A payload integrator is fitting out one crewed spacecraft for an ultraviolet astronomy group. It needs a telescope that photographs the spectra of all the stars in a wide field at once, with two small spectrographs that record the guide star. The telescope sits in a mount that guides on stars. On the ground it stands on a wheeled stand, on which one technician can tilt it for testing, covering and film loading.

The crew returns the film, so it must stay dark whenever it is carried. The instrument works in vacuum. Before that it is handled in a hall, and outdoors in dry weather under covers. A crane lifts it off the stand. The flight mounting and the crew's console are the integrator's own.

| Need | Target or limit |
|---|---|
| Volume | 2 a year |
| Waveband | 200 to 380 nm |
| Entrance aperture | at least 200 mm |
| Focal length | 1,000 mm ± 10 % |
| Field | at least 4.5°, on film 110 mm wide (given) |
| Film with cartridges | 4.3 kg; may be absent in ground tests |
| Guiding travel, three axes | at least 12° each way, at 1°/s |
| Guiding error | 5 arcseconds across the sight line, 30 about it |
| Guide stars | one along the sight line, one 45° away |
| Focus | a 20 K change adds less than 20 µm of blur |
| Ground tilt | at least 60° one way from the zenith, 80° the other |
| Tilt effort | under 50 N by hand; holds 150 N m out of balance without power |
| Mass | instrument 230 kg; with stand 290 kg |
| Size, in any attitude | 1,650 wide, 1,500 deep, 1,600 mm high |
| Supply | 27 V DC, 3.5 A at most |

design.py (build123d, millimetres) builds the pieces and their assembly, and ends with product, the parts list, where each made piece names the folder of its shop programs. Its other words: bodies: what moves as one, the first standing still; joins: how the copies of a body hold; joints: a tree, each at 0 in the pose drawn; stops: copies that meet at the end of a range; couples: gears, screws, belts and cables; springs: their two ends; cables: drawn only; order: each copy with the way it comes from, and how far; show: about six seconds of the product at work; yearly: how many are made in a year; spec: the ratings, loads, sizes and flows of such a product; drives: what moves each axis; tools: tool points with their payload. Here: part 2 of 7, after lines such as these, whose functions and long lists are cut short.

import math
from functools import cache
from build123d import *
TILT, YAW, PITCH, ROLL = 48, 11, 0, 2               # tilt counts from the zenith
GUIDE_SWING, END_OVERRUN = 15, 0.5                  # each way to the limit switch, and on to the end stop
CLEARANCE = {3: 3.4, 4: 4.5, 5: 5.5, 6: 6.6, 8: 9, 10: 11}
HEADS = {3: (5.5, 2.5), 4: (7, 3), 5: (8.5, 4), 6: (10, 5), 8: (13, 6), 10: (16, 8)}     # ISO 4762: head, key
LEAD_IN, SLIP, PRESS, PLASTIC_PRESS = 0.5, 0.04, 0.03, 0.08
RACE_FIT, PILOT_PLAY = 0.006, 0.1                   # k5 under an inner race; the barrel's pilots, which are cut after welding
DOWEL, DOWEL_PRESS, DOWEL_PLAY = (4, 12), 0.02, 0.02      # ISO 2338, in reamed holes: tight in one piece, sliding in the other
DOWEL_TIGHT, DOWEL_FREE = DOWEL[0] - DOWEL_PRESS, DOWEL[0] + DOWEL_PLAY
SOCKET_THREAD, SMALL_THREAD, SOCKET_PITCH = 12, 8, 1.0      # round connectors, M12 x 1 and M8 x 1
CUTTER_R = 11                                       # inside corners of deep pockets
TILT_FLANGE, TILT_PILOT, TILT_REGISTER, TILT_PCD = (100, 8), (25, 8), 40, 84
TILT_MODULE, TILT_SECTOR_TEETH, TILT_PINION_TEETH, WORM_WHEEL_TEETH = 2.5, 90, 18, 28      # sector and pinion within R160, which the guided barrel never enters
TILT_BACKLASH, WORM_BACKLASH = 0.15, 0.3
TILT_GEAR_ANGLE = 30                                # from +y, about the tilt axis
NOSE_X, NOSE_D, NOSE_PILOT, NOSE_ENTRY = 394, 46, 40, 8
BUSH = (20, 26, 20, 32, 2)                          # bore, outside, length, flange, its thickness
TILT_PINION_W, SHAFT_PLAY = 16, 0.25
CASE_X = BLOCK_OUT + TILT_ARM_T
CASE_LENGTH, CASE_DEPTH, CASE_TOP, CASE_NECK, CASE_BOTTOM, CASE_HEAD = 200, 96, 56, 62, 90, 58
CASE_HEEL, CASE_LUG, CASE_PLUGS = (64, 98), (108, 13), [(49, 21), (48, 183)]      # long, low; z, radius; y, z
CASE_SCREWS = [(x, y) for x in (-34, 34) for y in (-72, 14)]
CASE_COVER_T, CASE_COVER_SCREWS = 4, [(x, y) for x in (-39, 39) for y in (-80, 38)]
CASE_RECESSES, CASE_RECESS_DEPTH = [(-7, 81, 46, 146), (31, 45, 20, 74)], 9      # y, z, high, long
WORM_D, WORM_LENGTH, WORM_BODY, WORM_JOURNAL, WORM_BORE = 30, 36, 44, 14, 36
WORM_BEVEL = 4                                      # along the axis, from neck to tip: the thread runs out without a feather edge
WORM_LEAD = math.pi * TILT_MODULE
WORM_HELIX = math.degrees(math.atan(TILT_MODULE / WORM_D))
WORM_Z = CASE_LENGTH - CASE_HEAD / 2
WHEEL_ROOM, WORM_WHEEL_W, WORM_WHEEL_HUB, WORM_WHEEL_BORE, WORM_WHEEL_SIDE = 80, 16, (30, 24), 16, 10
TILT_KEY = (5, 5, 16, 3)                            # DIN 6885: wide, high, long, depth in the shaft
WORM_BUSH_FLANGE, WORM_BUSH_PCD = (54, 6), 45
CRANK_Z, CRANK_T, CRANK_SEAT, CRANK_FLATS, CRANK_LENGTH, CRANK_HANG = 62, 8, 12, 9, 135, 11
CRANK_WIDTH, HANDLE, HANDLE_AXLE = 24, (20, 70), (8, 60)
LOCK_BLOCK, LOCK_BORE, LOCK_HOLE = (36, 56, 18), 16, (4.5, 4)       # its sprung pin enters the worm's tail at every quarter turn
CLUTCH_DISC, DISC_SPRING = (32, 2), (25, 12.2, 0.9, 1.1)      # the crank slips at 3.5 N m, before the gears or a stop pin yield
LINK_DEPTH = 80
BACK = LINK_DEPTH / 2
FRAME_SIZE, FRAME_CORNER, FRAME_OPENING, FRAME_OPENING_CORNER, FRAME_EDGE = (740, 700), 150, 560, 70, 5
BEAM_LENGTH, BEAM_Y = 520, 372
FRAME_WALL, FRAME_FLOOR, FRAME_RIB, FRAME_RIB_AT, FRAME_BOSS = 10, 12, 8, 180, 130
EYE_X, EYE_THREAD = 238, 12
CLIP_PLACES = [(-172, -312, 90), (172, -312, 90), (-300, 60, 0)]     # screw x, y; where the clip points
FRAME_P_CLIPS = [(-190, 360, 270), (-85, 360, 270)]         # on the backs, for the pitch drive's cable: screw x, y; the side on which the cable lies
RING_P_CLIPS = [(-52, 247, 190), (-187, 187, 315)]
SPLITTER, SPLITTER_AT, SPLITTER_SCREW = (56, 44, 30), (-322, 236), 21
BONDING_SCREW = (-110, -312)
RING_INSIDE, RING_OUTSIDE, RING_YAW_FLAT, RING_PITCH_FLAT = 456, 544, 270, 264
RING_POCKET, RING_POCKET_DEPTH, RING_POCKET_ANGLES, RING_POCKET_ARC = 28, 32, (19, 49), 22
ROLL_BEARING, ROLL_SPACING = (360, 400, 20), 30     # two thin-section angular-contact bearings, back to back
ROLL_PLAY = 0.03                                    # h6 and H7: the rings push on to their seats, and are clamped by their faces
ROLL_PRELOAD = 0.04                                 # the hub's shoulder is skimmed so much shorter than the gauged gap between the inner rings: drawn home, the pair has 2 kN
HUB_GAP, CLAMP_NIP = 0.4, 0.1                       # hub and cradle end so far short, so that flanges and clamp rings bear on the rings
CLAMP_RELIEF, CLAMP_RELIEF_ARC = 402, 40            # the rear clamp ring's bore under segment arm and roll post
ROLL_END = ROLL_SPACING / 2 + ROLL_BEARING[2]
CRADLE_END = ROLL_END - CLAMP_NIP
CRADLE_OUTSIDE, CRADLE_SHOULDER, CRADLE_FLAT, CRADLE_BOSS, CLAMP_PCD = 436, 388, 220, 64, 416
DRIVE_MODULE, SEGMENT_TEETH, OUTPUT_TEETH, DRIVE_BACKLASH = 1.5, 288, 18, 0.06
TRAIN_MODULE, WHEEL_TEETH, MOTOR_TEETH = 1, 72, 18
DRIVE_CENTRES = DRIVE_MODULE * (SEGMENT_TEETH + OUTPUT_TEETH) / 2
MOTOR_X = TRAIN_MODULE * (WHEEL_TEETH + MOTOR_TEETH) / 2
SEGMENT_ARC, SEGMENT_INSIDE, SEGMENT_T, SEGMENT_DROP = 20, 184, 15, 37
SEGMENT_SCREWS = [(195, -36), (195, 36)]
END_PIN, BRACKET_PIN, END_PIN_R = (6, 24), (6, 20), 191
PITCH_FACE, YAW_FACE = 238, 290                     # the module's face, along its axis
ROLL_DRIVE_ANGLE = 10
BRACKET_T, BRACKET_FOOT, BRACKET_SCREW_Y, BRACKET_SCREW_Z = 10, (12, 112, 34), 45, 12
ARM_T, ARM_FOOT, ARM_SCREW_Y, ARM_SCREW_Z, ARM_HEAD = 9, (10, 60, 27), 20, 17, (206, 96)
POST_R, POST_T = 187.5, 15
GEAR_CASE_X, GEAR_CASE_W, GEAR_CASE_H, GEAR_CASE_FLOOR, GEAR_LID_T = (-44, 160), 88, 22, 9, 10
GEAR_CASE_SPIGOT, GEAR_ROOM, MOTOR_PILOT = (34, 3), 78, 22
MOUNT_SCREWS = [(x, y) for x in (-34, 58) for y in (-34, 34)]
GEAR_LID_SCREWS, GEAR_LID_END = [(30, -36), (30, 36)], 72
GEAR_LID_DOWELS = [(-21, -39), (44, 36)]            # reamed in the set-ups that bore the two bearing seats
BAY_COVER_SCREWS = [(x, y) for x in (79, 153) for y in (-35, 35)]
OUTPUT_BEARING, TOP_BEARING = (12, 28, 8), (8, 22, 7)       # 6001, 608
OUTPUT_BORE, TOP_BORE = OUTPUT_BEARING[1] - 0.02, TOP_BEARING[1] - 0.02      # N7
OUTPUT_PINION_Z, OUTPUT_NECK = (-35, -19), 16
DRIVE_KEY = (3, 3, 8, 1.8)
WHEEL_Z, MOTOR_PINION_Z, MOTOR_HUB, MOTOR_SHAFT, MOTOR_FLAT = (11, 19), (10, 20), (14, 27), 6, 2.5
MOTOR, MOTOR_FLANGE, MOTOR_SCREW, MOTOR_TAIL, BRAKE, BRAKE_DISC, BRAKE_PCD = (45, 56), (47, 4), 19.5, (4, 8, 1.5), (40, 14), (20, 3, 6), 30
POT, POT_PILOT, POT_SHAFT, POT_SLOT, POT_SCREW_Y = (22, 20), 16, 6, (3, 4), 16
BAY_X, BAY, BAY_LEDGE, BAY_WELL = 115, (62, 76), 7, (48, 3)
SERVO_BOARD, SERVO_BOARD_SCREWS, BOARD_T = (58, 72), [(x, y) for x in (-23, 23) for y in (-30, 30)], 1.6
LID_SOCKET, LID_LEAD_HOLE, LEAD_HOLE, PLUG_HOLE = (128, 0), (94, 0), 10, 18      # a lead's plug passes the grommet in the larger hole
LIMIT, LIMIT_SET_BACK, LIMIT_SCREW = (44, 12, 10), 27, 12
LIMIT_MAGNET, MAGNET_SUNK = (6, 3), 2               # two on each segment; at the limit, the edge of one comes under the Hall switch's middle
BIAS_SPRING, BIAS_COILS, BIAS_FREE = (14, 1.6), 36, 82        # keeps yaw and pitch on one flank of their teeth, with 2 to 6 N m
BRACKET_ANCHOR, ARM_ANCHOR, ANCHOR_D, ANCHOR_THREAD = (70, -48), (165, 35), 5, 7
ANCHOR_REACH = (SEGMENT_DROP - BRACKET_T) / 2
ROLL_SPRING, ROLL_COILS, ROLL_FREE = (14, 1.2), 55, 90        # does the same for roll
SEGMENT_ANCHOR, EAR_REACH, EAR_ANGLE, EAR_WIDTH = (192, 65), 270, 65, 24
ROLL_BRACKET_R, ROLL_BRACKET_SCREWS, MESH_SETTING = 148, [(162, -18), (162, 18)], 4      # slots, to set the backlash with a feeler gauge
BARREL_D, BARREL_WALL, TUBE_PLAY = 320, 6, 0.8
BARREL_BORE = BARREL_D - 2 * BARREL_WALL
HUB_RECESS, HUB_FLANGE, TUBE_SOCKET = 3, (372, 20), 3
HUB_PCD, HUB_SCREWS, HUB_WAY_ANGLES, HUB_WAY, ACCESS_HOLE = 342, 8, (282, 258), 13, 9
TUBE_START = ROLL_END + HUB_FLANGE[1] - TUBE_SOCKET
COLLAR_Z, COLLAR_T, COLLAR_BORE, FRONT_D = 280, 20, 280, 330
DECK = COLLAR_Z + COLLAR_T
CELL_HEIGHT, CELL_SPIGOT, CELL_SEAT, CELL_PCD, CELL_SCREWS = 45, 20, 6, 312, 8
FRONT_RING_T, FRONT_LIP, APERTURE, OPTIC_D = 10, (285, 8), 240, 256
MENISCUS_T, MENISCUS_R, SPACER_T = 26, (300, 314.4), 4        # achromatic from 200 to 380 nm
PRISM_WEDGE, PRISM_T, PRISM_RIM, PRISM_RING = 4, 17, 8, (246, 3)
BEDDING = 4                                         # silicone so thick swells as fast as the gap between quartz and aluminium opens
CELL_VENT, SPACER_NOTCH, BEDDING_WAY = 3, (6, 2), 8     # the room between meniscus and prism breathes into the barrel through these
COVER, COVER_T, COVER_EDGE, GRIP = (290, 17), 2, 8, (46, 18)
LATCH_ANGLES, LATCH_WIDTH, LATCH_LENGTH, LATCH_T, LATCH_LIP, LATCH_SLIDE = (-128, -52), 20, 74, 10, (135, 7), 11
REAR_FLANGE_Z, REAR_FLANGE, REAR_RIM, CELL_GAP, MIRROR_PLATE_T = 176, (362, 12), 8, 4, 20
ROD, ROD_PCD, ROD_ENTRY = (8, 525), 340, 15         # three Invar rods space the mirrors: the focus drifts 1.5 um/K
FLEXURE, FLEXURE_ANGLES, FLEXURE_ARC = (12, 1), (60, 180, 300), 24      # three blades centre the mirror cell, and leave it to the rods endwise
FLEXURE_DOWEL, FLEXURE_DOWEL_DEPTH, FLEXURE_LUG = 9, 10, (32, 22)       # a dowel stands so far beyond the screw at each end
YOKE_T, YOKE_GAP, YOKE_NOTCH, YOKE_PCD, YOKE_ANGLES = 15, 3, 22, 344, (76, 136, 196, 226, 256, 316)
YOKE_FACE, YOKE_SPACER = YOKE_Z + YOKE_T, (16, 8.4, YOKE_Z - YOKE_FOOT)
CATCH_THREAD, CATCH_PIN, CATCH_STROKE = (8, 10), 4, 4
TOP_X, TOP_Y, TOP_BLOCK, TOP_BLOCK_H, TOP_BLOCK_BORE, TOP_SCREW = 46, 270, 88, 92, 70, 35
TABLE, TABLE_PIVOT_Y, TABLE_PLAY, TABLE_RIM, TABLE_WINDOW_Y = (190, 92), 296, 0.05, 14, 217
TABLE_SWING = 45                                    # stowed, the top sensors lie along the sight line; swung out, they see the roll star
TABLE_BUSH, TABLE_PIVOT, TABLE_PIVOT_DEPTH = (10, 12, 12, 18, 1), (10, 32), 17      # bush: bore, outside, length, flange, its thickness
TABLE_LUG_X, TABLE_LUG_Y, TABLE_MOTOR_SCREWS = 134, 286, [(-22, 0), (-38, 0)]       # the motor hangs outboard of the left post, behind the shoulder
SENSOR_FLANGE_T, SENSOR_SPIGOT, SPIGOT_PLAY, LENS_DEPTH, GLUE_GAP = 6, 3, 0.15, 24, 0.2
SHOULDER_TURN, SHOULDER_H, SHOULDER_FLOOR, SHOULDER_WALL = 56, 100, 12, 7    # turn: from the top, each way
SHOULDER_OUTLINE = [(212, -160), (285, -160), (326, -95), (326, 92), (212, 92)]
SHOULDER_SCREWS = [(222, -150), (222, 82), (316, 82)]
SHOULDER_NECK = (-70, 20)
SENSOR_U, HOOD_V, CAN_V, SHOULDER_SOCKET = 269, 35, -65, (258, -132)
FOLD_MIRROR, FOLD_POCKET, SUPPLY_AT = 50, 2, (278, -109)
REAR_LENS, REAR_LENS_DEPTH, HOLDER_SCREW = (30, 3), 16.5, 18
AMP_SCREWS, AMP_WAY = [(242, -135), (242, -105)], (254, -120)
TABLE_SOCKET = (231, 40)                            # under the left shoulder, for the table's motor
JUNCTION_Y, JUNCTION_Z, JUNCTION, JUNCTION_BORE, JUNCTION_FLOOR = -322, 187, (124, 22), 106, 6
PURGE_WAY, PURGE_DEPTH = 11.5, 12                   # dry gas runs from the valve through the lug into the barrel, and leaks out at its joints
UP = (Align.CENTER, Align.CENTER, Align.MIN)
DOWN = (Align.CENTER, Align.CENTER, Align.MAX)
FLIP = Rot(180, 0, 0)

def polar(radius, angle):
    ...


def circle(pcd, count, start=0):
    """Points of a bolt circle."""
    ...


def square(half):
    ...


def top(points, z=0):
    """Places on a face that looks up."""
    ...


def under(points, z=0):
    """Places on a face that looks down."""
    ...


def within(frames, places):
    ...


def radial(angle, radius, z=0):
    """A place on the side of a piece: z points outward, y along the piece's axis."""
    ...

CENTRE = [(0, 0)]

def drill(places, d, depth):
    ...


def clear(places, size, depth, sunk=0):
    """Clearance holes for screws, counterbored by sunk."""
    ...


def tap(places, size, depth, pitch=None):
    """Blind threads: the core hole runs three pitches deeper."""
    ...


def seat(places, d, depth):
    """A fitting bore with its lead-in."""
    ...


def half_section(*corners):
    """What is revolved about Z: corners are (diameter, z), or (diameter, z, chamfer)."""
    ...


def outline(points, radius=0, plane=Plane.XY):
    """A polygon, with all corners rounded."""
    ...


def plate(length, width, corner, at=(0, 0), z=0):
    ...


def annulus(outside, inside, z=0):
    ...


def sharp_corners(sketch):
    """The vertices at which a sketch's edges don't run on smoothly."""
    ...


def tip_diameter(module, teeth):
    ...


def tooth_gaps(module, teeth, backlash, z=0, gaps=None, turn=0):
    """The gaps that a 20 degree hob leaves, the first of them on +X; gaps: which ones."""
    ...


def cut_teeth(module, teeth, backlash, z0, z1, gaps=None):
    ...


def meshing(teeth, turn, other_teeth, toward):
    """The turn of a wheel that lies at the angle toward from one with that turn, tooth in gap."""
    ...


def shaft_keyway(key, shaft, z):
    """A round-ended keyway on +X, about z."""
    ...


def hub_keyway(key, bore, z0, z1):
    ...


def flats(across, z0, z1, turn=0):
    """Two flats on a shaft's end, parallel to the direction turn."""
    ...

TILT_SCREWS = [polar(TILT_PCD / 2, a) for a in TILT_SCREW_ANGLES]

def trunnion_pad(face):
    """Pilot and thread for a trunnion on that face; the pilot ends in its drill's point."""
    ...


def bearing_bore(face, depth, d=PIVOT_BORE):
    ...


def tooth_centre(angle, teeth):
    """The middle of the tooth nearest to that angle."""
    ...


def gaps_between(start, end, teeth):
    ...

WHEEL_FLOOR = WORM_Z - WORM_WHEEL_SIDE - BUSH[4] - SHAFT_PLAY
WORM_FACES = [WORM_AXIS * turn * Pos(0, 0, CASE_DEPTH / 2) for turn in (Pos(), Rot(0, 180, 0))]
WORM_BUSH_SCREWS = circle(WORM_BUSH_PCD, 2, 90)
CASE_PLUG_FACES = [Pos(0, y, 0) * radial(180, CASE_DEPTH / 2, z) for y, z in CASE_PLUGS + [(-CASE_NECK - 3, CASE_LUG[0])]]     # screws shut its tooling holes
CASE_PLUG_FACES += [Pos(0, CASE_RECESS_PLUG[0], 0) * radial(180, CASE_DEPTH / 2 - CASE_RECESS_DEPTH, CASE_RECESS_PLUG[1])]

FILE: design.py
@cache
def make_tilt_case():
    """z runs outward along the wheel's shaft, y is up, and -x is the front."""
    step, (heel, low) = CASE_LENGTH - CASE_HEAD, CASE_HEEL
    with BuildPart() as part:
        with BuildSketch(Plane.YZ) as side:
            Polygon((-low, 0), (CASE_TOP, 0), (CASE_TOP, CASE_LENGTH), (-CASE_BOTTOM, CASE_LENGTH), (-CASE_BOTTOM, step), (-CASE_NECK, step),
                    (-CASE_NECK, heel), (-low, heel), align=None)
            with Locations((-CASE_NECK, CASE_LUG[0])):
                Circle(CASE_LUG[1])
            fillet([v for v in sharp_corners(side) if 1 < v.Y < step + 1], CUTTER_R)
        extrude(amount=CASE_DEPTH / 2, both=True)
        with BuildSketch(Plane.YZ.offset(-CASE_DEPTH / 2)):
            for y, z, high, long in CASE_RECESSES:
                with Locations((y, z)):
                    RectangleRounded(high, long, 6)
        extrude(amount=CASE_RECESS_DEPTH, mode=Mode.SUBTRACT)
        drill(top(CENTRE, CASE_LENGTH), WHEEL_ROOM, CASE_LENGTH - WHEEL_FLOOR)
        seat(top(CENTRE, WHEEL_FLOOR), BUSH[1], WHEEL_FLOOR)
        seat(under(CENTRE), NOSE_PILOT, NOSE_ENTRY + 1)
        drill(WORM_FACES[:1], WORM_BORE, CASE_DEPTH)
        tap(within(WORM_FACES, top(WORM_BUSH_SCREWS)), 4, 8)
        tap(under(CASE_SCREWS), 6, 12)
        tap(CASE_PLUG_FACES, 6, 12)
        tap(top(CASE_COVER_SCREWS, CASE_LENGTH), 4, 8)
    return part.part


@cache
def make_tilt_cover():
    with BuildPart() as part:
        extrude(plate(CASE_DEPTH, CASE_TOP + CASE_BOTTOM, 3, (0, (CASE_TOP - CASE_BOTTOM) / 2)), CASE_COVER_T)
        clear(under(CASE_COVER_SCREWS), 4, CASE_COVER_T)
    return part.part


TILT_SHAFT_X = NOSE_X - BUSH[4] - SHAFT_PLAY - TILT_PINION_W
WHEEL_SEAT_Z = CASE_X + WORM_Z - WORM_WHEEL_SIDE - TILT_SHAFT_X
TILT_SHAFT_END = WHEEL_SEAT_Z + WORM_WHEEL_HUB[1] - 0.5
TILT_KEY_Z = (WHEEL_SEAT_Z + TILT_SHAFT_END) / 2


@cache
def tilt_shaft_blank():
    tip, run = tip_diameter(TILT_MODULE, TILT_PINION_TEETH), BUSH[0] - SLIP
    with BuildPart() as part:
        revolve(half_section((0, 0), (tip, 0, 1), (tip, TILT_PINION_W, 1), (run, TILT_PINION_W), (run, WHEEL_SEAT_Z, LEAD_IN), (WORM_WHEEL_BORE - 0.02, WHEEL_SEAT_Z),
                             (WORM_WHEEL_BORE - 0.02, TILT_SHAFT_END, LEAD_IN), (0, TILT_SHAFT_END)), Axis.Z)
        tap(top(CENTRE, TILT_SHAFT_END), 6, 12)
    return part.part


@cache
def make_tilt_shaft():
    with BuildPart() as part:
        add(tilt_shaft_blank())
        shaft_keyway(TILT_KEY, WORM_WHEEL_BORE, TILT_KEY_Z)
        cut_teeth(TILT_MODULE, TILT_PINION_TEETH, TILT_BACKLASH, 0, TILT_PINION_W)
    return part.part


@cache
def worm_wheel_blank():
    tip, (hub, length), half = tip_diameter(TILT_MODULE, WORM_WHEEL_TEETH), WORM_WHEEL_HUB, WORM_WHEEL_W / 2
    low, high = -WORM_WHEEL_SIDE, length - WORM_WHEEL_SIDE
    with BuildPart() as part:
        revolve(half_section((WORM_WHEEL_BORE, low, LEAD_IN), (hub, low), (hub, -half), (tip, -half), (tip, half), (hub, half), (hub, high, LEAD_IN), (WORM_WHEEL_BORE, high)), Axis.Z)
    return part.part


@cache
def make_worm_wheel():
    reach = WORM_WHEEL_W / 2 + 1
    twist = math.degrees(reach * math.tan(math.radians(WORM_HELIX)) / (TILT_MODULE * WORM_WHEEL_TEETH / 2))
    with BuildPart() as gap:
        loft([tooth_gaps(TILT_MODULE, WORM_WHEEL_TEETH, WORM_BACKLASH, way * reach, [0], way * twist).face() for way in (-1, 1)], ruled=True)
    with BuildPart() as part:
        add(worm_wheel_blank())
        with PolarLocations(0, WORM_WHEEL_TEETH):
            add(gap.part, mode=Mode.SUBTRACT)
        hub_keyway(TILT_KEY, WORM_WHEEL_BORE, -WORM_WHEEL_SIDE, WORM_WHEEL_HUB[1] - WORM_WHEEL_SIDE)
    return part.part


WORM_TIP, WORM_ROOT = WORM_D + 2 * TILT_MODULE, WORM_D - 2.5 * TILT_MODULE
WORM_CREST = WORM_LENGTH / 2 - WORM_BEVEL           # the thread has its full height so far each way
WORM_GROOVE = WORM_LEAD / 2 + WORM_BACKLASH - 2.5 * TILT_MODULE * math.tan(math.radians(20))     # its width at the root
CLUTCH_Z, CLUTCH_END = CRANK_Z - CLUTCH_DISC[1], CRANK_Z + CRANK_T + CLUTCH_DISC[1] + DISC_SPRING[3]
WORM_END = CLUTCH_END - 0.6                         # the crank screw sets the disc spring to 870 N
TILT_SHAFT_TURN = meshing(TILT_SECTOR_TEETH, TILT, TILT_PINION_TEETH, TILT_GEAR_ANGLE)
WORM_TURN = (270 + WORM_WHEEL_TEETH * (TILT_SHAFT_TURN - 270)) % 360
CRANK_TURN = CRANK_HANG - 90 - WORM_TURN            # of the crank, and of the flats on the worm
LOCK_SEAT = CASE_DEPTH / 2 + WORM_BUSH_FLANGE[1]    # behind the worm's middle
LOCK_FACE = radial(180, LOCK_BLOCK[0] / 2, LOCK_BLOCK[2] / 2)


@cache
def worm_blank():
    body, run, back, neck = WORM_BODY / 2, WORM_JOURNAL - SLIP, LOCK_SEAT + LOCK_BLOCK[2] - 2, WORM_ROOT - 1.75
    with BuildPart() as part:
        revolve(half_section((0, -back), (run, -back, LEAD_IN), (run, -body), (neck, -body), (neck, -WORM_LENGTH / 2), (WORM_TIP, -WORM_CREST),
                             (WORM_TIP, WORM_CREST), (neck, WORM_LENGTH / 2), (neck, body), (run, body), (run, CLUTCH_Z), (CRANK_SEAT - SLIP, CLUTCH_Z),
                             (CRANK_SEAT - SLIP, WORM_END), (0, WORM_END)), Axis.Z)
        tap(top(CENTRE, WORM_END), 5, 12)
    return part.part


@cache
def make_worm():
    """One start, right-handed."""
    out = WORM_TIP / 2 + 0.5
    wide = WORM_GROOVE / 2 + (out - WORM_ROOT / 2) * math.tan(math.radians(20))
    with BuildPart() as groove:
        sweep(outline([(WORM_ROOT / 2, -WORM_GROOVE / 2), (out, -wide), (out, wide), (WORM_ROOT / 2, WORM_GROOVE / 2)], plane=Plane.XZ),
              Edge.make_helix(WORM_LEAD, WORM_LEAD, WORM_D / 2), is_frenet=True)
    with BuildPart() as part:
        add(worm_blank())
        for k in range(-3, 3):
            with Locations((0, 0, k * WORM_LEAD)):
                add(groove.part, mode=Mode.SUBTRACT)
        flats(CRANK_FLATS, CLUTCH_Z, WORM_END, CRANK_TURN)
        drill([radial(a - WORM_TURN, WORM_JOURNAL / 2, -LOCK_SEAT - LOCK_BLOCK[2] / 2) for a in (0, 90, 180, 270)], *LOCK_HOLE)
    return part.part


@cache
def make_worm_bush():
    (flange, thick), inner = WORM_BUSH_FLANGE, (WORM_BODY - CASE_DEPTH + SHAFT_PLAY) / 2
    with BuildPart() as part:
        revolve(half_section((WORM_JOURNAL, inner, LEAD_IN), (WORM_BORE - SLIP, inner, LEAD_IN), (WORM_BORE - SLIP, 0), (flange, 0), (flange, thick, LEAD_IN), (WORM_JOURNAL, thick)), Axis.Z)
        clear(top(WORM_BUSH_SCREWS, thick), 4, thick)
    return part.part


@cache
def make_lock_block():
    """Lies on the rear worm bush, round the worm's tail; z runs backward, and the sprung pin goes in from -x, the outer side."""
    length, width, thick = LOCK_BLOCK
    with BuildPart() as part:
        extrude(plate(length, width, 4), thick)
        drill(under(CENTRE), LOCK_BORE, thick)
        clear(top(WORM_BUSH_SCREWS, thick), 4, thick)
        drill([LOCK_FACE], CATCH_THREAD[0], length / 2)
    return part.part


@cache
def make_clutch_disc():
    """Keyed to the worm by its flats; two of them squeeze the crank."""
    d, thick = CLUTCH_DISC
    with BuildPart() as part:
        Cylinder(d / 2, thick, align=UP)
        with BuildSketch():
            Circle(CRANK_SEAT / 2 + 0.15)
            Rectangle(d, CRANK_FLATS + 0.3, mode=Mode.INTERSECT)
        extrude(amount=thick, mode=Mode.SUBTRACT)
    return part.part


@cache
def make_crank():
    with BuildPart() as part:
        with BuildSketch():
            with Locations((CRANK_LENGTH / 2, 0)):
                SlotCenterToCenter(CRANK_LENGTH, CRANK_WIDTH)
            Circle(CRANK_WIDTH * 0.7)
        extrude(amount=CRANK_T)
        drill(under(CENTRE), CRANK_SEAT, CRANK_T)
        drill(under([(CRANK_LENGTH, 0)]), 6, CRANK_T)
    return part.part


@cache
def make_crank_handle():
    """Turns freely on a shoulder screw."""
    (d, length), bore, floor, room = HANDLE, HANDLE_AXLE[0] + 0.2, HANDLE_AXLE[1] - SHAFT_PLAY, HEADS[8][0] + 1
    with BuildPart() as part:
        revolve(half_section((bore, 0), (d - 4, 0, LEAD_IN), (d - 4, 10), (d, length / 2), (d, length, 1.5), (room, length), (room, floor), (bore, floor)), Axis.Z)
    return part.part


# ---------------------------------------------------------------- outer frame, inner ring, roll cradle
def drive_axis(x_dir, z_dir):
    """A drive's frame: z along its joint's axis, x from that axis to the pinion."""
    return Plane((0, 0, 0), x_dir=x_dir, z_dir=z_dir).location


YAW_AXIS, PITCH_AXIS = drive_axis((0, 0, -1), (0, 1, 0)), drive_axis((0, 0, -1), (-1, 0, 0))
ROLL_AXIS = drive_axis((*polar(1, ROLL_DRIVE_ANGLE), 0), (0, 0, -1))
ROLL_FACE = YOKE_FACE + BRACKET_T
ALONG_X = Rot(0, 90, 0)
BRACKET_FEET = [Pos(BACK, y, BRACKET_SCREW_Z) * ALONG_X for y in (-BRACKET_SCREW_Y, BRACKET_SCREW_Y)]
ARM_UNDERSIDE = -SEGMENT_DROP - ARM_T
ARM_FEET = [Pos(BACK, y, ARM_UNDERSIDE + ARM_SCREW_Z) * ALONG_X for y in (-ARM_SCREW_Y, ARM_SCREW_Y)]
POST_FEET = [Pos(PITCH_FACE + ARM_UNDERSIDE + ARM_SCREW_Z, y, BACK) for y in (-ARM_SCREW_Y, ARM_SCREW_Y)]
TILT_FACES = [radial(a, FRAME_SIZE[0] / 2) for a in (0, 180)]
BEAM_FACES = [radial(a, BEAM_Y) for a in (90, 270)]
YAW_FLATS = [radial(a, RING_YAW_FLAT) for a in (90, 270)]
PITCH_FLATS = [radial(a, RING_PITCH_FLAT) for a in (0, 180)]
CRADLE_FLATS = [radial(a, CRADLE_FLAT) for a in (0, 180)]
CRADLE_FEET = within([PITCH_AXIS * Pos(0, 0, PITCH_FACE)], ARM_FEET) + within([ROLL_AXIS], POST_FEET)
CLAMP_BOLTS, CLAMP_T = circle(CLAMP_PCD, 10, 23), BACK - ROLL_END
EYES = within(BEAM_FACES, top([(-EYE_X, 0), (EYE_X, 0)]))
SPLITTER_SCREWS = [(SPLITTER_AT[0] + x, SPLITTER_AT[1]) for x in (-SPLITTER_SCREW, SPLITTER_SCREW)]
FRAME_CLIP_SEATS, RING_CLIP_SEATS = ([Pos(x, y, -BACK) * Rot(0, 0, turn) * FLIP for x, y, turn in clips] for clips in (FRAME_P_CLIPS, RING_P_CLIPS))


@cache
def make_outer_frame():
    length, height = FRAME_SIZE
    with BuildPart() as part:
        with BuildSketch(Plane.XY.offset(-BACK)) as face:
            RectangleRounded(length, height, FRAME_CORNER)
            Rectangle(BEAM_LENGTH, 2 * BEAM_Y)
            fillet(sharp_corners(face), CUTTER_R)
            RectangleRounded(FRAME_OPENING, FRAME_OPENING, FRAME_OPENING_CORNER, mode=Mode.SUBTRACT)
        extrude(amount=LINK_DEPTH)
        fillet(part.edges().group_by(Axis.Z)[-1], FRAME_EDGE)
        with BuildSketch(Plane.XY.offset(-BACK)) as pockets:       # ribbed from behind
            RectangleRounded(length - 2 * FRAME_WALL, height - 2 * FRAME_WALL, FRAME_CORNER - FRAME_WALL)
            RectangleRounded(FRAME_OPENING + 2 * FRAME_WALL, FRAME_OPENING + 2 * FRAME_WALL, FRAME_OPENING_CORNER + FRAME_WALL, mode=Mode.SUBTRACT)
            for turn in (0, 90):
                Rectangle(length, FRAME_BOSS, rotation=turn, mode=Mode.SUBTRACT)
                with Locations(*[polar(at, turn + 90) for at in (-FRAME_RIB_AT, FRAME_RIB_AT)]):
                    Rectangle(length, FRAME_RIB, rotation=turn, mode=Mode.SUBTRACT)
            fillet(sharp_corners(pockets), CUTTER_R)
        extrude(amount=LINK_DEPTH - FRAME_FLOOR, mode=Mode.SUBTRACT)
        for beam in BEAM_FACES:
            bearing_bore(beam, BEAM_Y - FRAME_OPENING / 2)
        seat(TILT_FACES, TILT_PILOT[0], TILT_PILOT[1] + 1)
        tap(within(TILT_FACES, top(TILT_SCREWS)), 8, 20)
        tap(EYES, EYE_THREAD, 23)
        tap(within([YAW_AXIS * Pos(0, 0, YAW_FACE)], BRACKET_FEET), 6, 15)
        tap(top([p[:2] for p in CLIP_PLACES] + SPLITTER_SCREWS + [BONDING_SCREW], BACK), 4, 7.5)
        tap(FRAME_CLIP_SEATS, 4, 8.5)
    return part.part


@cache
def make_inner_ring():
    middle = (RING_INSIDE + RING_OUTSIDE) / 4
    with BuildPart() as part:
        with BuildSketch():
            Circle(RING_OUTSIDE / 2)
            Rectangle(2 * RING_PITCH_FLAT, 2 * RING_YAW_FLAT, mode=Mode.INTERSECT)
            Circle(RING_INSIDE / 2, mode=Mode.SUBTRACT)
        extrude(amount=BACK, both=True)
        for z in (-BACK, BACK - RING_POCKET_DEPTH):
            with BuildSketch(Plane.XY.offset(z)):
                for start in [a + quarter for a in RING_POCKET_ANGLES for quarter in range(0, 360, 90)]:
                    SlotArc(Edge.make_circle(middle, start_angle=start, end_angle=start + RING_POCKET_ARC), RING_POCKET)
            extrude(amount=RING_POCKET_DEPTH, dir=(0, 0, 1), mode=Mode.SUBTRACT)
        for flat in YAW_FLATS:
            trunnion_pad(flat)
        for flat in PITCH_FLATS:
            bearing_bore(flat, RING_PITCH_FLAT - RING_INSIDE / 2 + 3)
        tap(within([YAW_AXIS * Pos(0, 0, YAW_FACE)], ARM_FEET), 6, CLAMP_T + 12)
        tap(within([PITCH_AXIS * Pos(0, 0, PITCH_FACE)], BRACKET_FEET), 6, 15)
        tap(RING_CLIP_SEATS, 4, 8.5)
    return part.part


@cache
def make_roll_cradle():
    """Its ends are faced to suit the measured rings, which stand proud by the nip."""
    with BuildPart() as part:
        with BuildSketch() as face:
            Circle(CRADLE_OUTSIDE / 2)
            with BuildSketch(mode=Mode.PRIVATE) as boss:
                Polygon(*[(x * way, y * way) for way in (1, -1) for x, y in ((CRADLE_FLAT - 20, -CRADLE_BOSS), (CRADLE_FLAT, -CRADLE_BOSS / 2),
                                                                              (CRADLE_FLAT, CRADLE_BOSS / 2), (CRADLE_FLAT - 20, CRADLE_BOSS))], align=None)
            add(boss.sketch)
            fillet([v for v in sharp_corners(face) if abs(v.X) < CRADLE_FLAT - 0.1], 2 * CUTTER_R)
            Circle(CRADLE_SHOULDER / 2, mode=Mode.SUBTRACT)
        extrude(amount=CRADLE_END, both=True)
        seat(top(CENTRE, CRADLE_END) + under(CENTRE, -CRADLE_END), ROLL_BEARING[1] + ROLL_PLAY, ROLL_BEARING[2] - CLAMP_NIP)
        for flat in CRADLE_FLATS:
            trunnion_pad(flat)
        tap(CRADLE_FEET, 6, CLAMP_T + 12)
        tap(top(CLAMP_BOLTS, CRADLE_END) + under(CLAMP_BOLTS, -CRADLE_END), 4, 9)
    return part.part


def clamp_ring(feet, reliefs=()):
    """Clamps the outer ring of a roll bearing."""
    with BuildPart() as part:
        with BuildSketch():
            add(annulus(CRADLE_OUTSIDE, CRADLE_SHOULDER))
            for middle in reliefs:
                bore = Edge.make_circle(CRADLE_SHOULDER / 2, start_angle=middle - CLAMP_RELIEF_ARC / 2, end_angle=middle + CLAMP_RELIEF_ARC / 2)
                SlotArc(bore, CLAMP_RELIEF - CRADLE_SHOULDER, mode=Mode.SUBTRACT)
        extrude(amount=CLAMP_T)
        clear(under(CLAMP_BOLTS), 4, CLAMP_T)
        for foot in feet:
            clear(under([(foot.position.X, foot.position.Y)]), 6, CLAMP_T)
    return part.part


@cache
def make_front_clamp_ring():
    return clamp_ring([])


@cache
def make_rear_clamp_ring():
    """Under segment arm and roll post it clears the bearing and is drawn flat on to the cradle, so that they stand square."""
    return clamp_ring(CRADLE_FEET, (180, ROLL_DRIVE_ANGLE))


# ---------------------------------------------------------------- drives: brackets and toothed segments
def module_place(way):
    """The servo module in a drive's frame; its motor lies to one side (way 1) or the other."""
    return Pos(DRIVE_CENTRES, 0, 0) * Rot(0, 0, -90 * way)


LIMIT_PLACE = Pos(DRIVE_CENTRES - LIMIT_SET_BACK, 0, -BRACKET_T) * Rot(0, 0, 90) * FLIP
LIMIT_SCREWS = [(-LIMIT_SCREW, 0), (LIMIT_SCREW, 0)]
MODULE_SPAN = (GEAR_CASE_X[0], max(x for x, _ in MOUNT_SCREWS) + 10)


def module_seat(way):
    seat([module_place(way)], GEAR_CASE_SPIGOT[0], BRACKET_T)
    drill(within([module_place(way)], top(MOUNT_SCREWS)), 5, BRACKET_T)
    drill(within([LIMIT_PLACE], top(LIMIT_SCREWS)), 3, BRACKET_T)
    drill(top([(END_PIN_R, 0)]), BRACKET_PIN[0] - PRESS, BRACKET_T)


@cache
def make_drive_bracket():
    (thick, wide, high), near, far = BRACKET_FOOT, DRIVE_CENTRES - GEAR_CASE_W / 2, DRIVE_CENTRES + GEAR_CASE_W / 2
    with BuildPart() as part:
        with BuildSketch() as blade:
            Polygon((BACK, -wide / 2), (BACK + thick, -wide / 2), (near, -MODULE_SPAN[1]), (far, -MODULE_SPAN[1]), (far, -MODULE_SPAN[0]),
                    (BACK + thick, wide / 2), (BACK, wide / 2), align=None)
            fillet(blade.vertices().group_by(Axis.X)[-1], 10)
        extrude(amount=-BRACKET_T)
        with Locations((BACK, 0, -BRACKET_T)):
            Box(thick, wide, high, align=(Align.MIN, Align.CENTER, Align.MIN))
        module_seat(1)
        drill(top([BRACKET_ANCHOR]), ANCHOR_D, BRACKET_T)
        clear(within(BRACKET_FEET, [FLIP]), 6, thick)
    return part.part


@cache
def make_roll_bracket():
    far = DRIVE_CENTRES + GEAR_CASE_W / 2
    with BuildPart() as part:
        extrude(outline([(ROLL_BRACKET_R, MODULE_SPAN[0]), (far, MODULE_SPAN[0]), (far, MODULE_SPAN[1]), (far - GEAR_CASE_W, MODULE_SPAN[1]),
                         (ROLL_BRACKET_R, -MODULE_SPAN[0])], 10), -BRACKET_T)
        module_seat(-1)
        with BuildSketch(), Locations(*ROLL_BRACKET_SCREWS):
            SlotCenterToCenter(MESH_SETTING, CLEARANCE[6])
        extrude(amount=-BRACKET_T, mode=Mode.SUBTRACT)
    return part.part


@cache
def make_segment_arm():
    (thick, wide, high), (reach, head) = ARM_FOOT, ARM_HEAD
    with BuildPart() as part:
        with BuildSketch(Plane.XY.offset(ARM_UNDERSIDE)) as blade:
            Polygon((BACK, -wide / 2), (BACK + thick, -wide / 2), (reach, -head / 2), (reach, head / 2), (BACK + thick, wide / 2), (BACK, wide / 2), align=None)
            fillet(blade.vertices().group_by(Axis.X)[-1], 8)
        extrude(amount=ARM_T)
        with Locations((BACK, 0, ARM_UNDERSIDE)):
            Box(thick, wide, high, align=(Align.MIN, Align.CENTER, Align.MIN))
        drill(under(SEGMENT_SCREWS, ARM_UNDERSIDE), 5, ARM_T)
        drill(under([ARM_ANCHOR], ARM_UNDERSIDE), ANCHOR_D, ARM_T)
        clear(within(ARM_FEET, [FLIP]), 6, thick)
    return part.part


@cache
def make_roll_post():
    (thick, wide, _), head, end = ARM_FOOT, ARM_HEAD[1], ROLL_FACE - SEGMENT_DROP
    with BuildPart() as part:
        extrude(outline([(-wide / 2, BACK), (wide / 2, BACK), (wide / 2, BACK + thick), (head / 2, end), (-head / 2, end), (-wide / 2, BACK + thick)],
                        plane=Plane.YZ.offset(POST_R)), POST_T, dir=(1, 0, 0))
        with Locations((POST_R, 0, BACK)):
            Box(CRADLE_OUTSIDE / 2 - POST_R, wide, thick, align=(Align.MIN, Align.CENTER, Align.MIN))
        tap(top(SEGMENT_SCREWS, end), 5, 10)
        clear(within(POST_FEET, [FLIP]), 6, thick)
    return part.part


SEGMENT_TURNS = (YAW, -PITCH, ROLL)


def bias_line(fixed, swinging, z, turn):
    """In a drive's frame, from the anchor on the pinion's side to that on the segment's: where the spring begins, and its length."""
    near = Vector(*fixed, z)
    way = Vector(*swinging, z).rotate(Axis.Z, turn) - near
    return Plane(near + way.normalized() * ANCHOR_D / 2, x_dir=(0, 0, 1), z_dir=way).location, way.length - ANCHOR_D


EAR_ANCHOR, EAR_FACE = polar(EAR_REACH, EAR_ANGLE), -BRACKET_T - YOKE_T
EAR_ANCHOR_REACH = SEGMENT_DROP + ANCHOR_REACH + EAR_FACE
BIAS_ANCHORS = 2 * [(BRACKET_ANCHOR, ARM_ANCHOR, -BRACKET_T - ANCHOR_REACH)] + [(EAR_ANCHOR, SEGMENT_ANCHOR, -SEGMENT_DROP - ANCHOR_REACH)]
BIAS_PLACES, BIAS_LENGTHS = zip(*[bias_line(*anchors, turn) for anchors, turn in zip(BIAS_ANCHORS, SEGMENT_TURNS)])


def coil(size, length):
    d, wire = size
    with BuildPart() as part:
        extrude(annulus(d, d - 2 * wire), length)
    return part.part


@cache
def make_yaw_spring():
    return coil(BIAS_SPRING, BIAS_LENGTHS[0])


@cache
def make_pitch_spring():
    return coil(BIAS_SPRING, BIAS_LENGTHS[1])


@cache
def make_roll_spring():
    return coil(ROLL_SPRING, BIAS_LENGTHS[2])


SEGMENT_END = tooth_centre(SEGMENT_ARC, SEGMENT_TEETH)
SEGMENT_SUNK = 6
END_PINS = [polar(END_PIN_R, way * (GUIDE_SWING + END_OVERRUN + math.degrees(END_PIN[0] / END_PIN_R))) for way in (-1, 1)]
LIMIT_R = DRIVE_CENTRES - LIMIT_SET_BACK
LIMIT_MAGNETS = [polar(LIMIT_R, way * (GUIDE_SWING + math.degrees(LIMIT_MAGNET[0] / 2 / LIMIT_R))) for way in (-1, 1)]


@cache
def segment_blank():
    tip = tip_diameter(DRIVE_MODULE, SEGMENT_TEETH) / 2
    with BuildPart() as part:
        with BuildSketch():
            with BuildLine():
                for radius in (tip, SEGMENT_INSIDE):
                    CenterArc((0, 0), radius, -SEGMENT_END, 2 * SEGMENT_END)
                for angle in (-SEGMENT_END, SEGMENT_END):
                    Line(polar(tip, angle), polar(SEGMENT_INSIDE, angle))
            make_face()
        extrude(amount=SEGMENT_T, dir=(0, 0, 1))
        clear(top(SEGMENT_SCREWS, SEGMENT_T), 5, SEGMENT_T, SEGMENT_SUNK)
        drill(under(END_PINS), END_PIN[0] - PRESS, SEGMENT_T)
        drill(under([SEGMENT_ANCHOR]), ANCHOR_D, SEGMENT_T)
        drill(top(LIMIT_MAGNETS, SEGMENT_T), LIMIT_MAGNET[0] + GLUE_GAP, MAGNET_SUNK)
    return part.part


@cache
def make_segment():
    with BuildPart() as part:
        add(segment_blank())
        cut_teeth(DRIVE_MODULE, SEGMENT_TEETH, DRIVE_BACKLASH, 0, SEGMENT_T, gaps_between(-SEGMENT_END, SEGMENT_END, SEGMENT_TEETH))
    return part.part


# ---------------------------------------------------------------- servo module; z = 0 is its mounting face
LID_TOP = GEAR_CASE_H + GEAR_LID_T
OUTPUT_SEAT_Z, OUTPUT_END = GEAR_CASE_FLOOR - OUTPUT_BEARING[2], GEAR_CASE_H + TOP_BEARING[2]
MOTOR_SCREWS = [(MOTOR_X + x, y) for x, y in square(MOTOR_SCREW)]

POT_SCREWS = [(0, -POT_SCREW_Y), (0, POT_SCREW_Y)]
BAY_SCREWS = [(BAY_X + x, y) for x, y in SERVO_BOARD_SCREWS]
DRIVE_KEY_Z = (GEAR_CASE_FLOOR + GEAR_CASE_H) / 2
SET_SCREW_Z = (MOTOR_PINION_Z[1] + MOTOR_HUB[1]) / 2


def gear_case_outline(start=GEAR_CASE_X[0], end=GEAR_CASE_X[1]):
    with BuildSketch() as sketch:
        add(plate(GEAR_CASE_X[1] - GEAR_CASE_X[0], GEAR_CASE_W, 10, (sum(GEAR_CASE_X) / 2, 0)))
        add(plate(end - start, 2 * GEAR_CASE_W, 10, ((start + end) / 2, 0)), mode=Mode.INTERSECT)
    return sketch.sketch


@cache
def make_gear_case():
    with BuildPart() as part:
        extrude(gear_case_outline(), GEAR_CASE_H)
        Cylinder((GEAR_CASE_SPIGOT[0] - SLIP) / 2, GEAR_CASE_SPIGOT[1], align=DOWN)
        with BuildSketch(Plane.XY.offset(GEAR_CASE_FLOOR)) as room:
            Circle(GEAR_ROOM / 2)
            with Locations((MOTOR_X, 0)):
                Circle(MOTOR_PILOT / 2 + 3)
            fillet(sharp_corners(room), 4)
        extrude(amount=GEAR_CASE_H, mode=Mode.SUBTRACT)
        extrude(plate(*BAY, 6, (BAY_X, 0), BAY_LEDGE), GEAR_CASE_H, mode=Mode.SUBTRACT)
        extrude(plate(BAY[0], BAY_WELL[0], 6, (BAY_X, 0), BAY_WELL[1]), GEAR_CASE_H, mode=Mode.SUBTRACT)
        seat(top(CENTRE, GEAR_CASE_FLOOR), OUTPUT_BORE, OUTPUT_BEARING[2])
        drill(top(CENTRE, GEAR_CASE_FLOOR), OUTPUT_BEARING[1] - 4, GEAR_CASE_H)
        clear(under(MOUNT_SCREWS), 5, GEAR_CASE_H)
        tap(top(GEAR_LID_SCREWS + BAY_COVER_SCREWS, GEAR_CASE_H), 4, 8)
        drill(top(GEAR_LID_DOWELS, GEAR_CASE_H), DOWEL_TIGHT, DOWEL[1] / 2 + 1)
        drill(under(BAY_SCREWS), 3, BAY_LEDGE)
    return part.part


@cache
def make_gear_lid():
    with BuildPart() as part:
        extrude(gear_case_outline(end=GEAR_LID_END), GEAR_LID_T)
        seat(under(CENTRE), TOP_BORE, TOP_BEARING[2])
        drill(under(CENTRE), POT_PILOT, GEAR_LID_T)
        drill(under([(MOTOR_X, 0)]), MOTOR_PILOT, GEAR_LID_T)
        clear(under(MOUNT_SCREWS), 5, GEAR_LID_T)
        clear(under(GEAR_LID_SCREWS), 4, GEAR_LID_T)
        drill(under(GEAR_LID_DOWELS), DOWEL_FREE, GEAR_LID_T)
        drill(under(MOTOR_SCREWS + POT_SCREWS), 3, GEAR_LID_T)
    return part.part


@cache
def make_bay_cover():
    """Goes on last, when the leads are plugged into the board."""
    with BuildPart() as part:
        extrude(gear_case_outline(start=GEAR_LID_END + SHAFT_PLAY), GEAR_LID_T)
        clear(under(BAY_COVER_SCREWS), 4, GEAR_LID_T)
        drill(under([LID_SOCKET]), SOCKET_THREAD, GEAR_LID_T)
        drill(under([LID_LEAD_HOLE]), PLUG_HOLE, GEAR_LID_T)
    return part.part


@cache
def output_pinion_blank():
    tip, (low, high) = tip_diameter(DRIVE_MODULE, OUTPUT_TEETH), OUTPUT_PINION_Z
    lower, wheel, upper = OUTPUT_BEARING[0] + RACE_FIT, OUTPUT_BEARING[0] - SLIP, TOP_BEARING[0] + RACE_FIT
    with BuildPart() as part:
        revolve(half_section((0, low), (tip, low, 1), (tip, high), (OUTPUT_NECK, high), (OUTPUT_NECK, OUTPUT_SEAT_Z), (lower, OUTPUT_SEAT_Z), (lower, GEAR_CASE_FLOOR - 0.5),
                             (wheel, GEAR_CASE_FLOOR), (wheel, GEAR_CASE_H, 0.3), (upper, GEAR_CASE_H), (upper, OUTPUT_END, 0.3), (0, OUTPUT_END)), Axis.Z)
    return part.part


@cache
def make_output_pinion():
    with BuildPart() as part:
        add(output_pinion_blank())
        shaft_keyway(DRIVE_KEY, OUTPUT_BEARING[0], DRIVE_KEY_Z)
        with Locations((0, 0, OUTPUT_END)):             # drives the potentiometer's blade
            Box(OUTPUT_NECK, *POT_SLOT, align=DOWN, mode=Mode.SUBTRACT)
        cut_teeth(DRIVE_MODULE, OUTPUT_TEETH, DRIVE_BACKLASH, *OUTPUT_PINION_Z)
    return part.part


@cache
def gear_wheel_blank():
    tip, bore, (low, high), end = tip_diameter(TRAIN_MODULE, WHEEL_TEETH), OUTPUT_BEARING[0], WHEEL_Z, GEAR_CASE_H - 0.5
    with BuildPart() as part:
        revolve(half_section((bore, GEAR_CASE_FLOOR, 0.3), (OUTPUT_NECK + 1, GEAR_CASE_FLOOR), (OUTPUT_NECK + 1, low), (tip, low), (tip, high),
                             (OUTPUT_NECK + 4, high), (OUTPUT_NECK + 4, end), (bore, end)), Axis.Z)
    return part.part


@cache
def make_gear_wheel():
    with BuildPart() as part:
        add(gear_wheel_blank())
        hub_keyway(DRIVE_KEY, OUTPUT_BEARING[0], GEAR_CASE_FLOOR, GEAR_CASE_H)
        cut_teeth(TRAIN_MODULE, WHEEL_TEETH, DRIVE_BACKLASH, *WHEEL_Z)
    return part.part


@cache
def motor_pinion_blank():
    tip, (low, high), (hub, end) = tip_diameter(TRAIN_MODULE, MOTOR_TEETH), MOTOR_PINION_Z, MOTOR_HUB
    with BuildPart() as part:
        revolve(half_section((MOTOR_SHAFT, low), (tip, low, LEAD_IN), (tip, high), (hub, high), (hub, end, 0.3), (MOTOR_SHAFT, end)), Axis.Z)
        drill([radial(0, hub / 2, SET_SCREW_Z)], 3, hub / 2)
    return part.part


@cache
def make_motor_pinion():
    with BuildPart() as part:
        add(motor_pinion_blank())
        cut_teeth(TRAIN_MODULE, MOTOR_TEETH, DRIVE_BACKLASH, *MOTOR_PINION_Z)
    return part.part


def board(shape, screws):
    with BuildPart() as part:
        extrude(shape, BOARD_T)
        drill(under(screws), 3.2, BOARD_T)
    return part.part


@cache
def make_servo_board():
    return board(plate(*SERVO_BOARD, 5), SERVO_BOARD_SCREWS)


# ---------------------------------------------------------------- barrel and optics
HUB_BOLTS = circle(HUB_PCD, HUB_SCREWS, 180 / HUB_SCREWS)
HUB_WAYS = [polar(HUB_PCD / 2 - 2, a) for a in HUB_WAY_ANGLES]       # each passes one cable with its M8 plug
RODS = circle(ROD_PCD, 3, 90)
CELL_BOLTS = circle(CELL_PCD, CELL_SCREWS, 180 / CELL_SCREWS)
FLEXURE_FEET, FLEXURE_HEADS = ([polar(HUB_PCD / 2, a + arc) for a in FLEXURE_ANGLES] for arc in (0, -FLEXURE_ARC))
FLEXURE_SPAN = math.dist(FLEXURE_FEET[0], FLEXURE_HEADS[0])
FLEXURES = [Rot(0, 0, a - FLEXURE_ARC / 2) * Pos(polar(HUB_PCD / 2, FLEXURE_ARC / 2)[0], 0) for a in FLEXURE_ANGLES]      # y runs from head to foot
FOOT_DOWEL, HEAD_DOWEL = ((0, way * (FLEXURE_SPAN / 2 + FLEXURE_DOWEL)) for way in (1, -1))
FOOT_SEATS, HEAD_SEATS = (within(FLEXURES, [Pos(0, way * (FLEXURE_SPAN + FLEXURE_DOWEL) / 2)]) for way in (1, -1))
YOKE_BOLTS = [polar(YOKE_PCD / 2, a) for a in YOKE_ANGLES]
LATCH_BOLTS = [polar(CELL_PCD / 2, a) for a in LATCH_ANGLES]
HUB_END = ROLL_END + HUB_RECESS - HUB_GAP
TUBE_SEAT, SADDLE = BARREL_D + TUBE_PLAY, BARREL_D + TUBE_PLAY / 2


@cache
def make_barrel_hub():
    """Carries the roll bearings, whose inner rings the flanges draw against its shoulder."""
    with BuildPart() as part:
        extrude(annulus(ROLL_BEARING[0] - ROLL_PLAY, BARREL_BORE), HUB_END, both=True)
        chamfer([e for e in part.edges().filter_by(GeomType.CIRCLE) if e.radius > HUB_PCD / 2], LEAD_IN)
        extrude(annulus(HUB_FLANGE[0], BARREL_BORE), (ROLL_SPACING - ROLL_PRELOAD) / 2, both=True)
        tap(top(HUB_BOLTS, HUB_END) + under(HUB_BOLTS, -HUB_END), 6, 15)
        drill(top(HUB_WAYS, HUB_END), HUB_WAY, 2 * HUB_END)
        drill(top(RODS, HUB_END), ROD[0] + 2, 2 * HUB_END)
    return part.part


@cache
def make_hub_flange():
    """Its rim clamps the inner ring of a roll bearing, and its recess stays clear of the hub's end."""
    d, thick = HUB_FLANGE
    with BuildPart() as part:
        extrude(annulus(d, BARREL_BORE), thick)
        seat(under(CENTRE), ROLL_BEARING[0] - ROLL_PLAY + PILOT_PLAY, HUB_RECESS)
        drill(top(CENTRE, thick), TUBE_SEAT, TUBE_SOCKET)
        clear(top(HUB_BOLTS, thick), 6, thick)
        drill(top(HUB_WAYS, thick), HUB_WAY, thick)
        drill(top(RODS, thick), ROD[0] + 2, thick)
    return part.part


FRONT_TUBE_LENGTH = COLLAR_Z + TUBE_SOCKET - TUBE_START
REAR_TUBE_LENGTH = REAR_FLANGE_Z + TUBE_SOCKET - TUBE_START
PURGE_Z = JUNCTION_Z - PURGE_DEPTH - TUBE_START


@cache
def make_front_tube():
    with BuildPart() as part:
        extrude(annulus(BARREL_D, BARREL_BORE), FRONT_TUBE_LENGTH)
        drill([radial(270, BARREL_D / 2, PURGE_Z)], PURGE_WAY, 2 * BARREL_WALL)
    return part.part


@cache
def make_rear_tube():
    with BuildPart() as part:
        extrude(annulus(BARREL_D, BARREL_BORE), REAR_TUBE_LENGTH)
    return part.part


@cache
def make_rear_flange():
    """Its face carries the yoke, its rim the light seal, and three lugs on the rim the flexures."""
    d, thick = REAR_FLANGE
    with BuildPart() as part:
        extrude(annulus(d, BARREL_BORE), thick)
        with BuildSketch(Plane.XY.offset(thick)) as rim:
            Circle(BARREL_D / 2)
            with Locations(*FOOT_SEATS), Locations(((FLEXURE[0] - FLEXURE_LUG[0]) / 2, 0)):
                RectangleRounded(*FLEXURE_LUG, 3)
            fillet(sharp_corners(rim), 6)
            Circle(BARREL_BORE / 2, mode=Mode.SUBTRACT)
        extrude(amount=REAR_RIM)
        drill(under(CENTRE), TUBE_SEAT, TUBE_SOCKET)
        tap(top(FLEXURE_FEET, thick + REAR_RIM), 5, 13)
        drill(within(FLEXURES, top([FOOT_DOWEL], thick + REAR_RIM)), DOWEL_TIGHT, thick + REAR_RIM)
        drill(under(YOKE_BOLTS), 8, thick)
        drill(under(RODS), ROD[0] + 2, thick)
        drill(under(HUB_BOLTS), ACCESS_HOLE, thick)
    return part.part


@cache
def make_flexure():
    wide, thick = FLEXURE
    with BuildPart() as part:
        with BuildSketch():
            SlotCenterToCenter(FLEXURE_SPAN + 2 * FLEXURE_DOWEL, wide, rotation=90)
        extrude(amount=thick)
        clear(under(circle(FLEXURE_SPAN, 2, 90)), 5, thick)
        drill(under([FOOT_DOWEL, HEAD_DOWEL]), DOWEL_FREE, thick)
    return part.part


SIDES = (1, -1)                                     # right, left


def shoulder_turn(side):
    return Rot(0, 0, 90 - side * SHOULDER_TURN)


def sided(points, side):
    return [(u, side * v) for u, v in points]


TOP_AT = [(side * TOP_X, TOP_Y) for side in SIDES]
TABLE_WINDOW = TABLE[0] + 2 * TABLE_PLAY + 2 * TABLE_BUSH[4]
TABLE_AXES = [Pos(0, TABLE_PIVOT_Y, 0) * radial(a, 0, COLLAR_T / 2) for a in (0, 180)]       # from the middle to the right, and to the left
TABLE_MOTOR_FACE = TABLE_AXES[1] * Pos(0, 0, TABLE_LUG_X)
TABLE_SOCKET_FACE = shoulder_turn(-1) * under(sided([TABLE_SOCKET], -1))[0]
TABLE_STOP_Y = round(TABLE_PIVOT_Y + (TOP_Y + TOP_BLOCK / 2 - TABLE_PIVOT_Y) / math.cos(math.radians(TABLE_SWING))
                     + COLLAR_T / 2 * math.tan(math.radians(TABLE_SWING)), 1)      # swung out, the top blocks lean on this edge
FOLD_AT = (SENSOR_U, (HOOD_V + CAN_V) / 2)
HOLDER_SCREWS = [(SENSOR_U + u, FOLD_AT[1]) for u in (-HOLDER_SCREW, HOLDER_SCREW)]


@cache
def make_collar():
    """The deck on which the front cell and the four star sensors stand."""
    window = TABLE_STOP_Y - TABLE_WINDOW_Y
    middle = (0, TABLE_WINDOW_Y + window / 2)
    with BuildPart() as part:
        with BuildSketch() as deck:
            Circle(FRONT_D / 2)
            Rectangle(2 * TOP_X + TOP_BLOCK, TOP_Y, align=(Align.CENTER, Align.MIN))
            with Locations(middle):
                Rectangle(TABLE_WINDOW + 2 * TABLE_RIM, window + 2 * TABLE_RIM)
            with Locations((-TABLE_LUG_X, TABLE_LUG_Y)):
                Rectangle(TABLE_LUG_X, TABLE_STOP_Y + TABLE_RIM - TABLE_LUG_Y, align=Align.MIN)
            with Locations(*RODS):
                Circle(1.5 * ROD[0])
            for side in SIDES:
                neck = [(u, v) for u, way in ((0, 1), (SENSOR_U, -1)) for v in SHOULDER_NECK[::way]]
                for points in (SHOULDER_OUTLINE, neck):
                    add(shoulder_turn(side) * outline(sided(points, side)[::side]))
            fillet([v for v in sharp_corners(deck) if abs(v.X + TABLE_LUG_X) < 0.1 and v.Y > TOP_Y], 2)
            fillet(sharp_corners(deck), 9.5)
            Circle(COLLAR_BORE / 2, mode=Mode.SUBTRACT)
            add(plate(TABLE_WINDOW, window, 6, middle), mode=Mode.SUBTRACT)
        extrude(amount=COLLAR_T)
        seat(top(CENTRE, COLLAR_T), COLLAR_BORE, COLLAR_T)
        drill(under(CENTRE), TUBE_SEAT, TUBE_SOCKET)
        tap(top(CELL_BOLTS, COLLAR_T), 5, 13)
        drill([TABLE_SOCKET_FACE], SMALL_THREAD, COLLAR_T)
        drill(under(RODS), ROD[0], COLLAR_T)
        drill(under([(x, y) for x, y in HUB_BOLTS if y > 0]), ACCESS_HOLE, COLLAR_T)
        drill([TABLE_MOTOR_FACE], TABLE_BUSH[1], 2 * TABLE_LUG_X)
        tap(within([TABLE_MOTOR_FACE], top(TABLE_MOTOR_SCREWS)), 5, 15)
        for side in SIDES:
            groove = plate(FOLD_MIRROR + PILOT_PLAY, HOOD_V - CAN_V + FOLD_MIRROR + 2 * CUTTER_R, CUTTER_R, *sided([FOLD_AT], side), COLLAR_T)     # lines up the fold mirrors
            extrude(shoulder_turn(side) * groove, -FOLD_POCKET, mode=Mode.SUBTRACT)
            clear(within([shoulder_turn(side)], under(sided(SHOULDER_SCREWS, side))), 6, COLLAR_T)
            clear(within([shoulder_turn(side)], under(sided(AMP_SCREWS + HOLDER_SCREWS, side))), 4, COLLAR_T)
            drill(within([shoulder_turn(side)], under(sided([AMP_WAY], side))), LEAD_HOLE + 3, COLLAR_T)
    return part.part


CELL_BORE = OPTIC_D + 2 * BEDDING
CELL_VENT_AT = ((OPTIC_D + BEDDING) / 2, 0)
MENISCUS_Z = DECK - CELL_SPIGOT + CELL_SEAT
PRISM_Z = MENISCUS_Z + MENISCUS_T + SPACER_T
RETAINER_Z = PRISM_Z + PRISM_RIM + 0.8 * PRISM_RING[1]


@cache
def make_front_cell():
    with BuildPart() as part:
        revolve(half_section((APERTURE + 4, -CELL_SPIGOT), (COLLAR_BORE - PILOT_PLAY, -CELL_SPIGOT, LEAD_IN), (COLLAR_BORE - PILOT_PLAY, 0), (FRONT_D, 0), (FRONT_D, CELL_HEIGHT, 1),
                             (CELL_BORE, CELL_HEIGHT, LEAD_IN), (CELL_BORE, CELL_SEAT - CELL_SPIGOT), (APERTURE + 4, CELL_SEAT - CELL_SPIGOT)), Axis.Z)
        clear(top(CELL_BOLTS, CELL_HEIGHT), 5, CELL_HEIGHT)
        drill(under([CELL_VENT_AT], -CELL_SPIGOT), CELL_VENT, CELL_SEAT)
    return part.part


@cache
def make_front_ring():
    lip, high = FRONT_LIP[0], FRONT_RING_T + FRONT_LIP[1]
    with BuildPart() as part:
        revolve(half_section((APERTURE, 0), (FRONT_D, 0, 1), (FRONT_D, FRONT_RING_T, 1), (lip, FRONT_RING_T), (lip, high, 1), (lip - 10, high), (lip - 10, 4), (APERTURE, 4)), Axis.Z)
        clear(top(CELL_BOLTS, FRONT_RING_T), 5, FRONT_RING_T, 5.5)
        drill(top(LATCH_BOLTS, FRONT_RING_T), 5, FRONT_RING_T)
    return part.part


@cache
def make_optic_spacer():
    """Its notch is laid over the cell's vent."""
    with BuildPart() as part:
        extrude(annulus(OPTIC_D - 0.5, APERTURE + 2), SPACER_T)
        with Locations((0, 0, SPACER_T)):
            Box(OPTIC_D / 2, *SPACER_NOTCH, align=(Align.MIN, Align.CENTER, Align.MAX), mode=Mode.SUBTRACT)
    return part.part


@cache
def make_retainer():
    """Under the front ring, it presses prism, spacer and meniscus on their seat through the rubber ring in its rebate."""
    bore, cord = PRISM_RING
    with BuildPart() as part:
        extrude(annulus(CELL_BORE - 0.4, APERTURE + 3), DECK + CELL_HEIGHT - RETAINER_Z + cord / 2)
        drill(under(CENTRE), bore + 2 * cord, cord / 2)
    return part.part


@cache
def make_main_cover():
    (d, high), t = COVER, COVER_T
    with BuildPart() as part:
        Cylinder(d / 2, high, align=UP)
        fillet(part.edges().sort_by(Axis.Z)[-1], COVER_EDGE)
        offset(amount=-t, openings=part.faces().sort_by(Axis.Z)[0])
        clear(top(CENTRE, high), 6, t)
    return part.part


@cache
def make_cover_grip():
    d, high = GRIP
    with BuildPart() as part:
        revolve(half_section((0, 0), (d - 16, 0), (d - 16, 5), (d, high - 6), (d, high, 2), (0, high)), Axis.Z)
        tap(under(CENTRE), 6, 11)
    return part.part


@cache
def make_cover_latch():
    """x runs outward from the sight line; it stands on the front ring and hooks over the cover, and slides back once its screw is eased."""
    (lip, thick), out, lid = LATCH_LIP, FRONT_D / 2 + 0.5, COVER[1]
    with BuildPart() as part:
        with BuildSketch(Plane.XZ) as side:
            Polygon((lip, lid), (COVER[0] / 2 + 3, lid), (COVER[0] / 2 + 3, 0), (out + 3, 0), (out + 3, lid + thick - LATCH_LENGTH),
                    (out + LATCH_T, lid + thick - LATCH_LENGTH), (out + LATCH_T, lid + thick), (lip, lid + thick), align=None)
            fillet([v for v in side.vertices() if v.X > lip + 1], 3)
        extrude(amount=LATCH_WIDTH / 2, both=True)
        with BuildSketch(), Locations(((CELL_PCD - LATCH_SLIDE) / 2, 0)):
            SlotOverall(LATCH_SLIDE + 5.2, CLEARANCE[5])
        extrude(amount=lid + thick, mode=Mode.SUBTRACT)
    return part.part
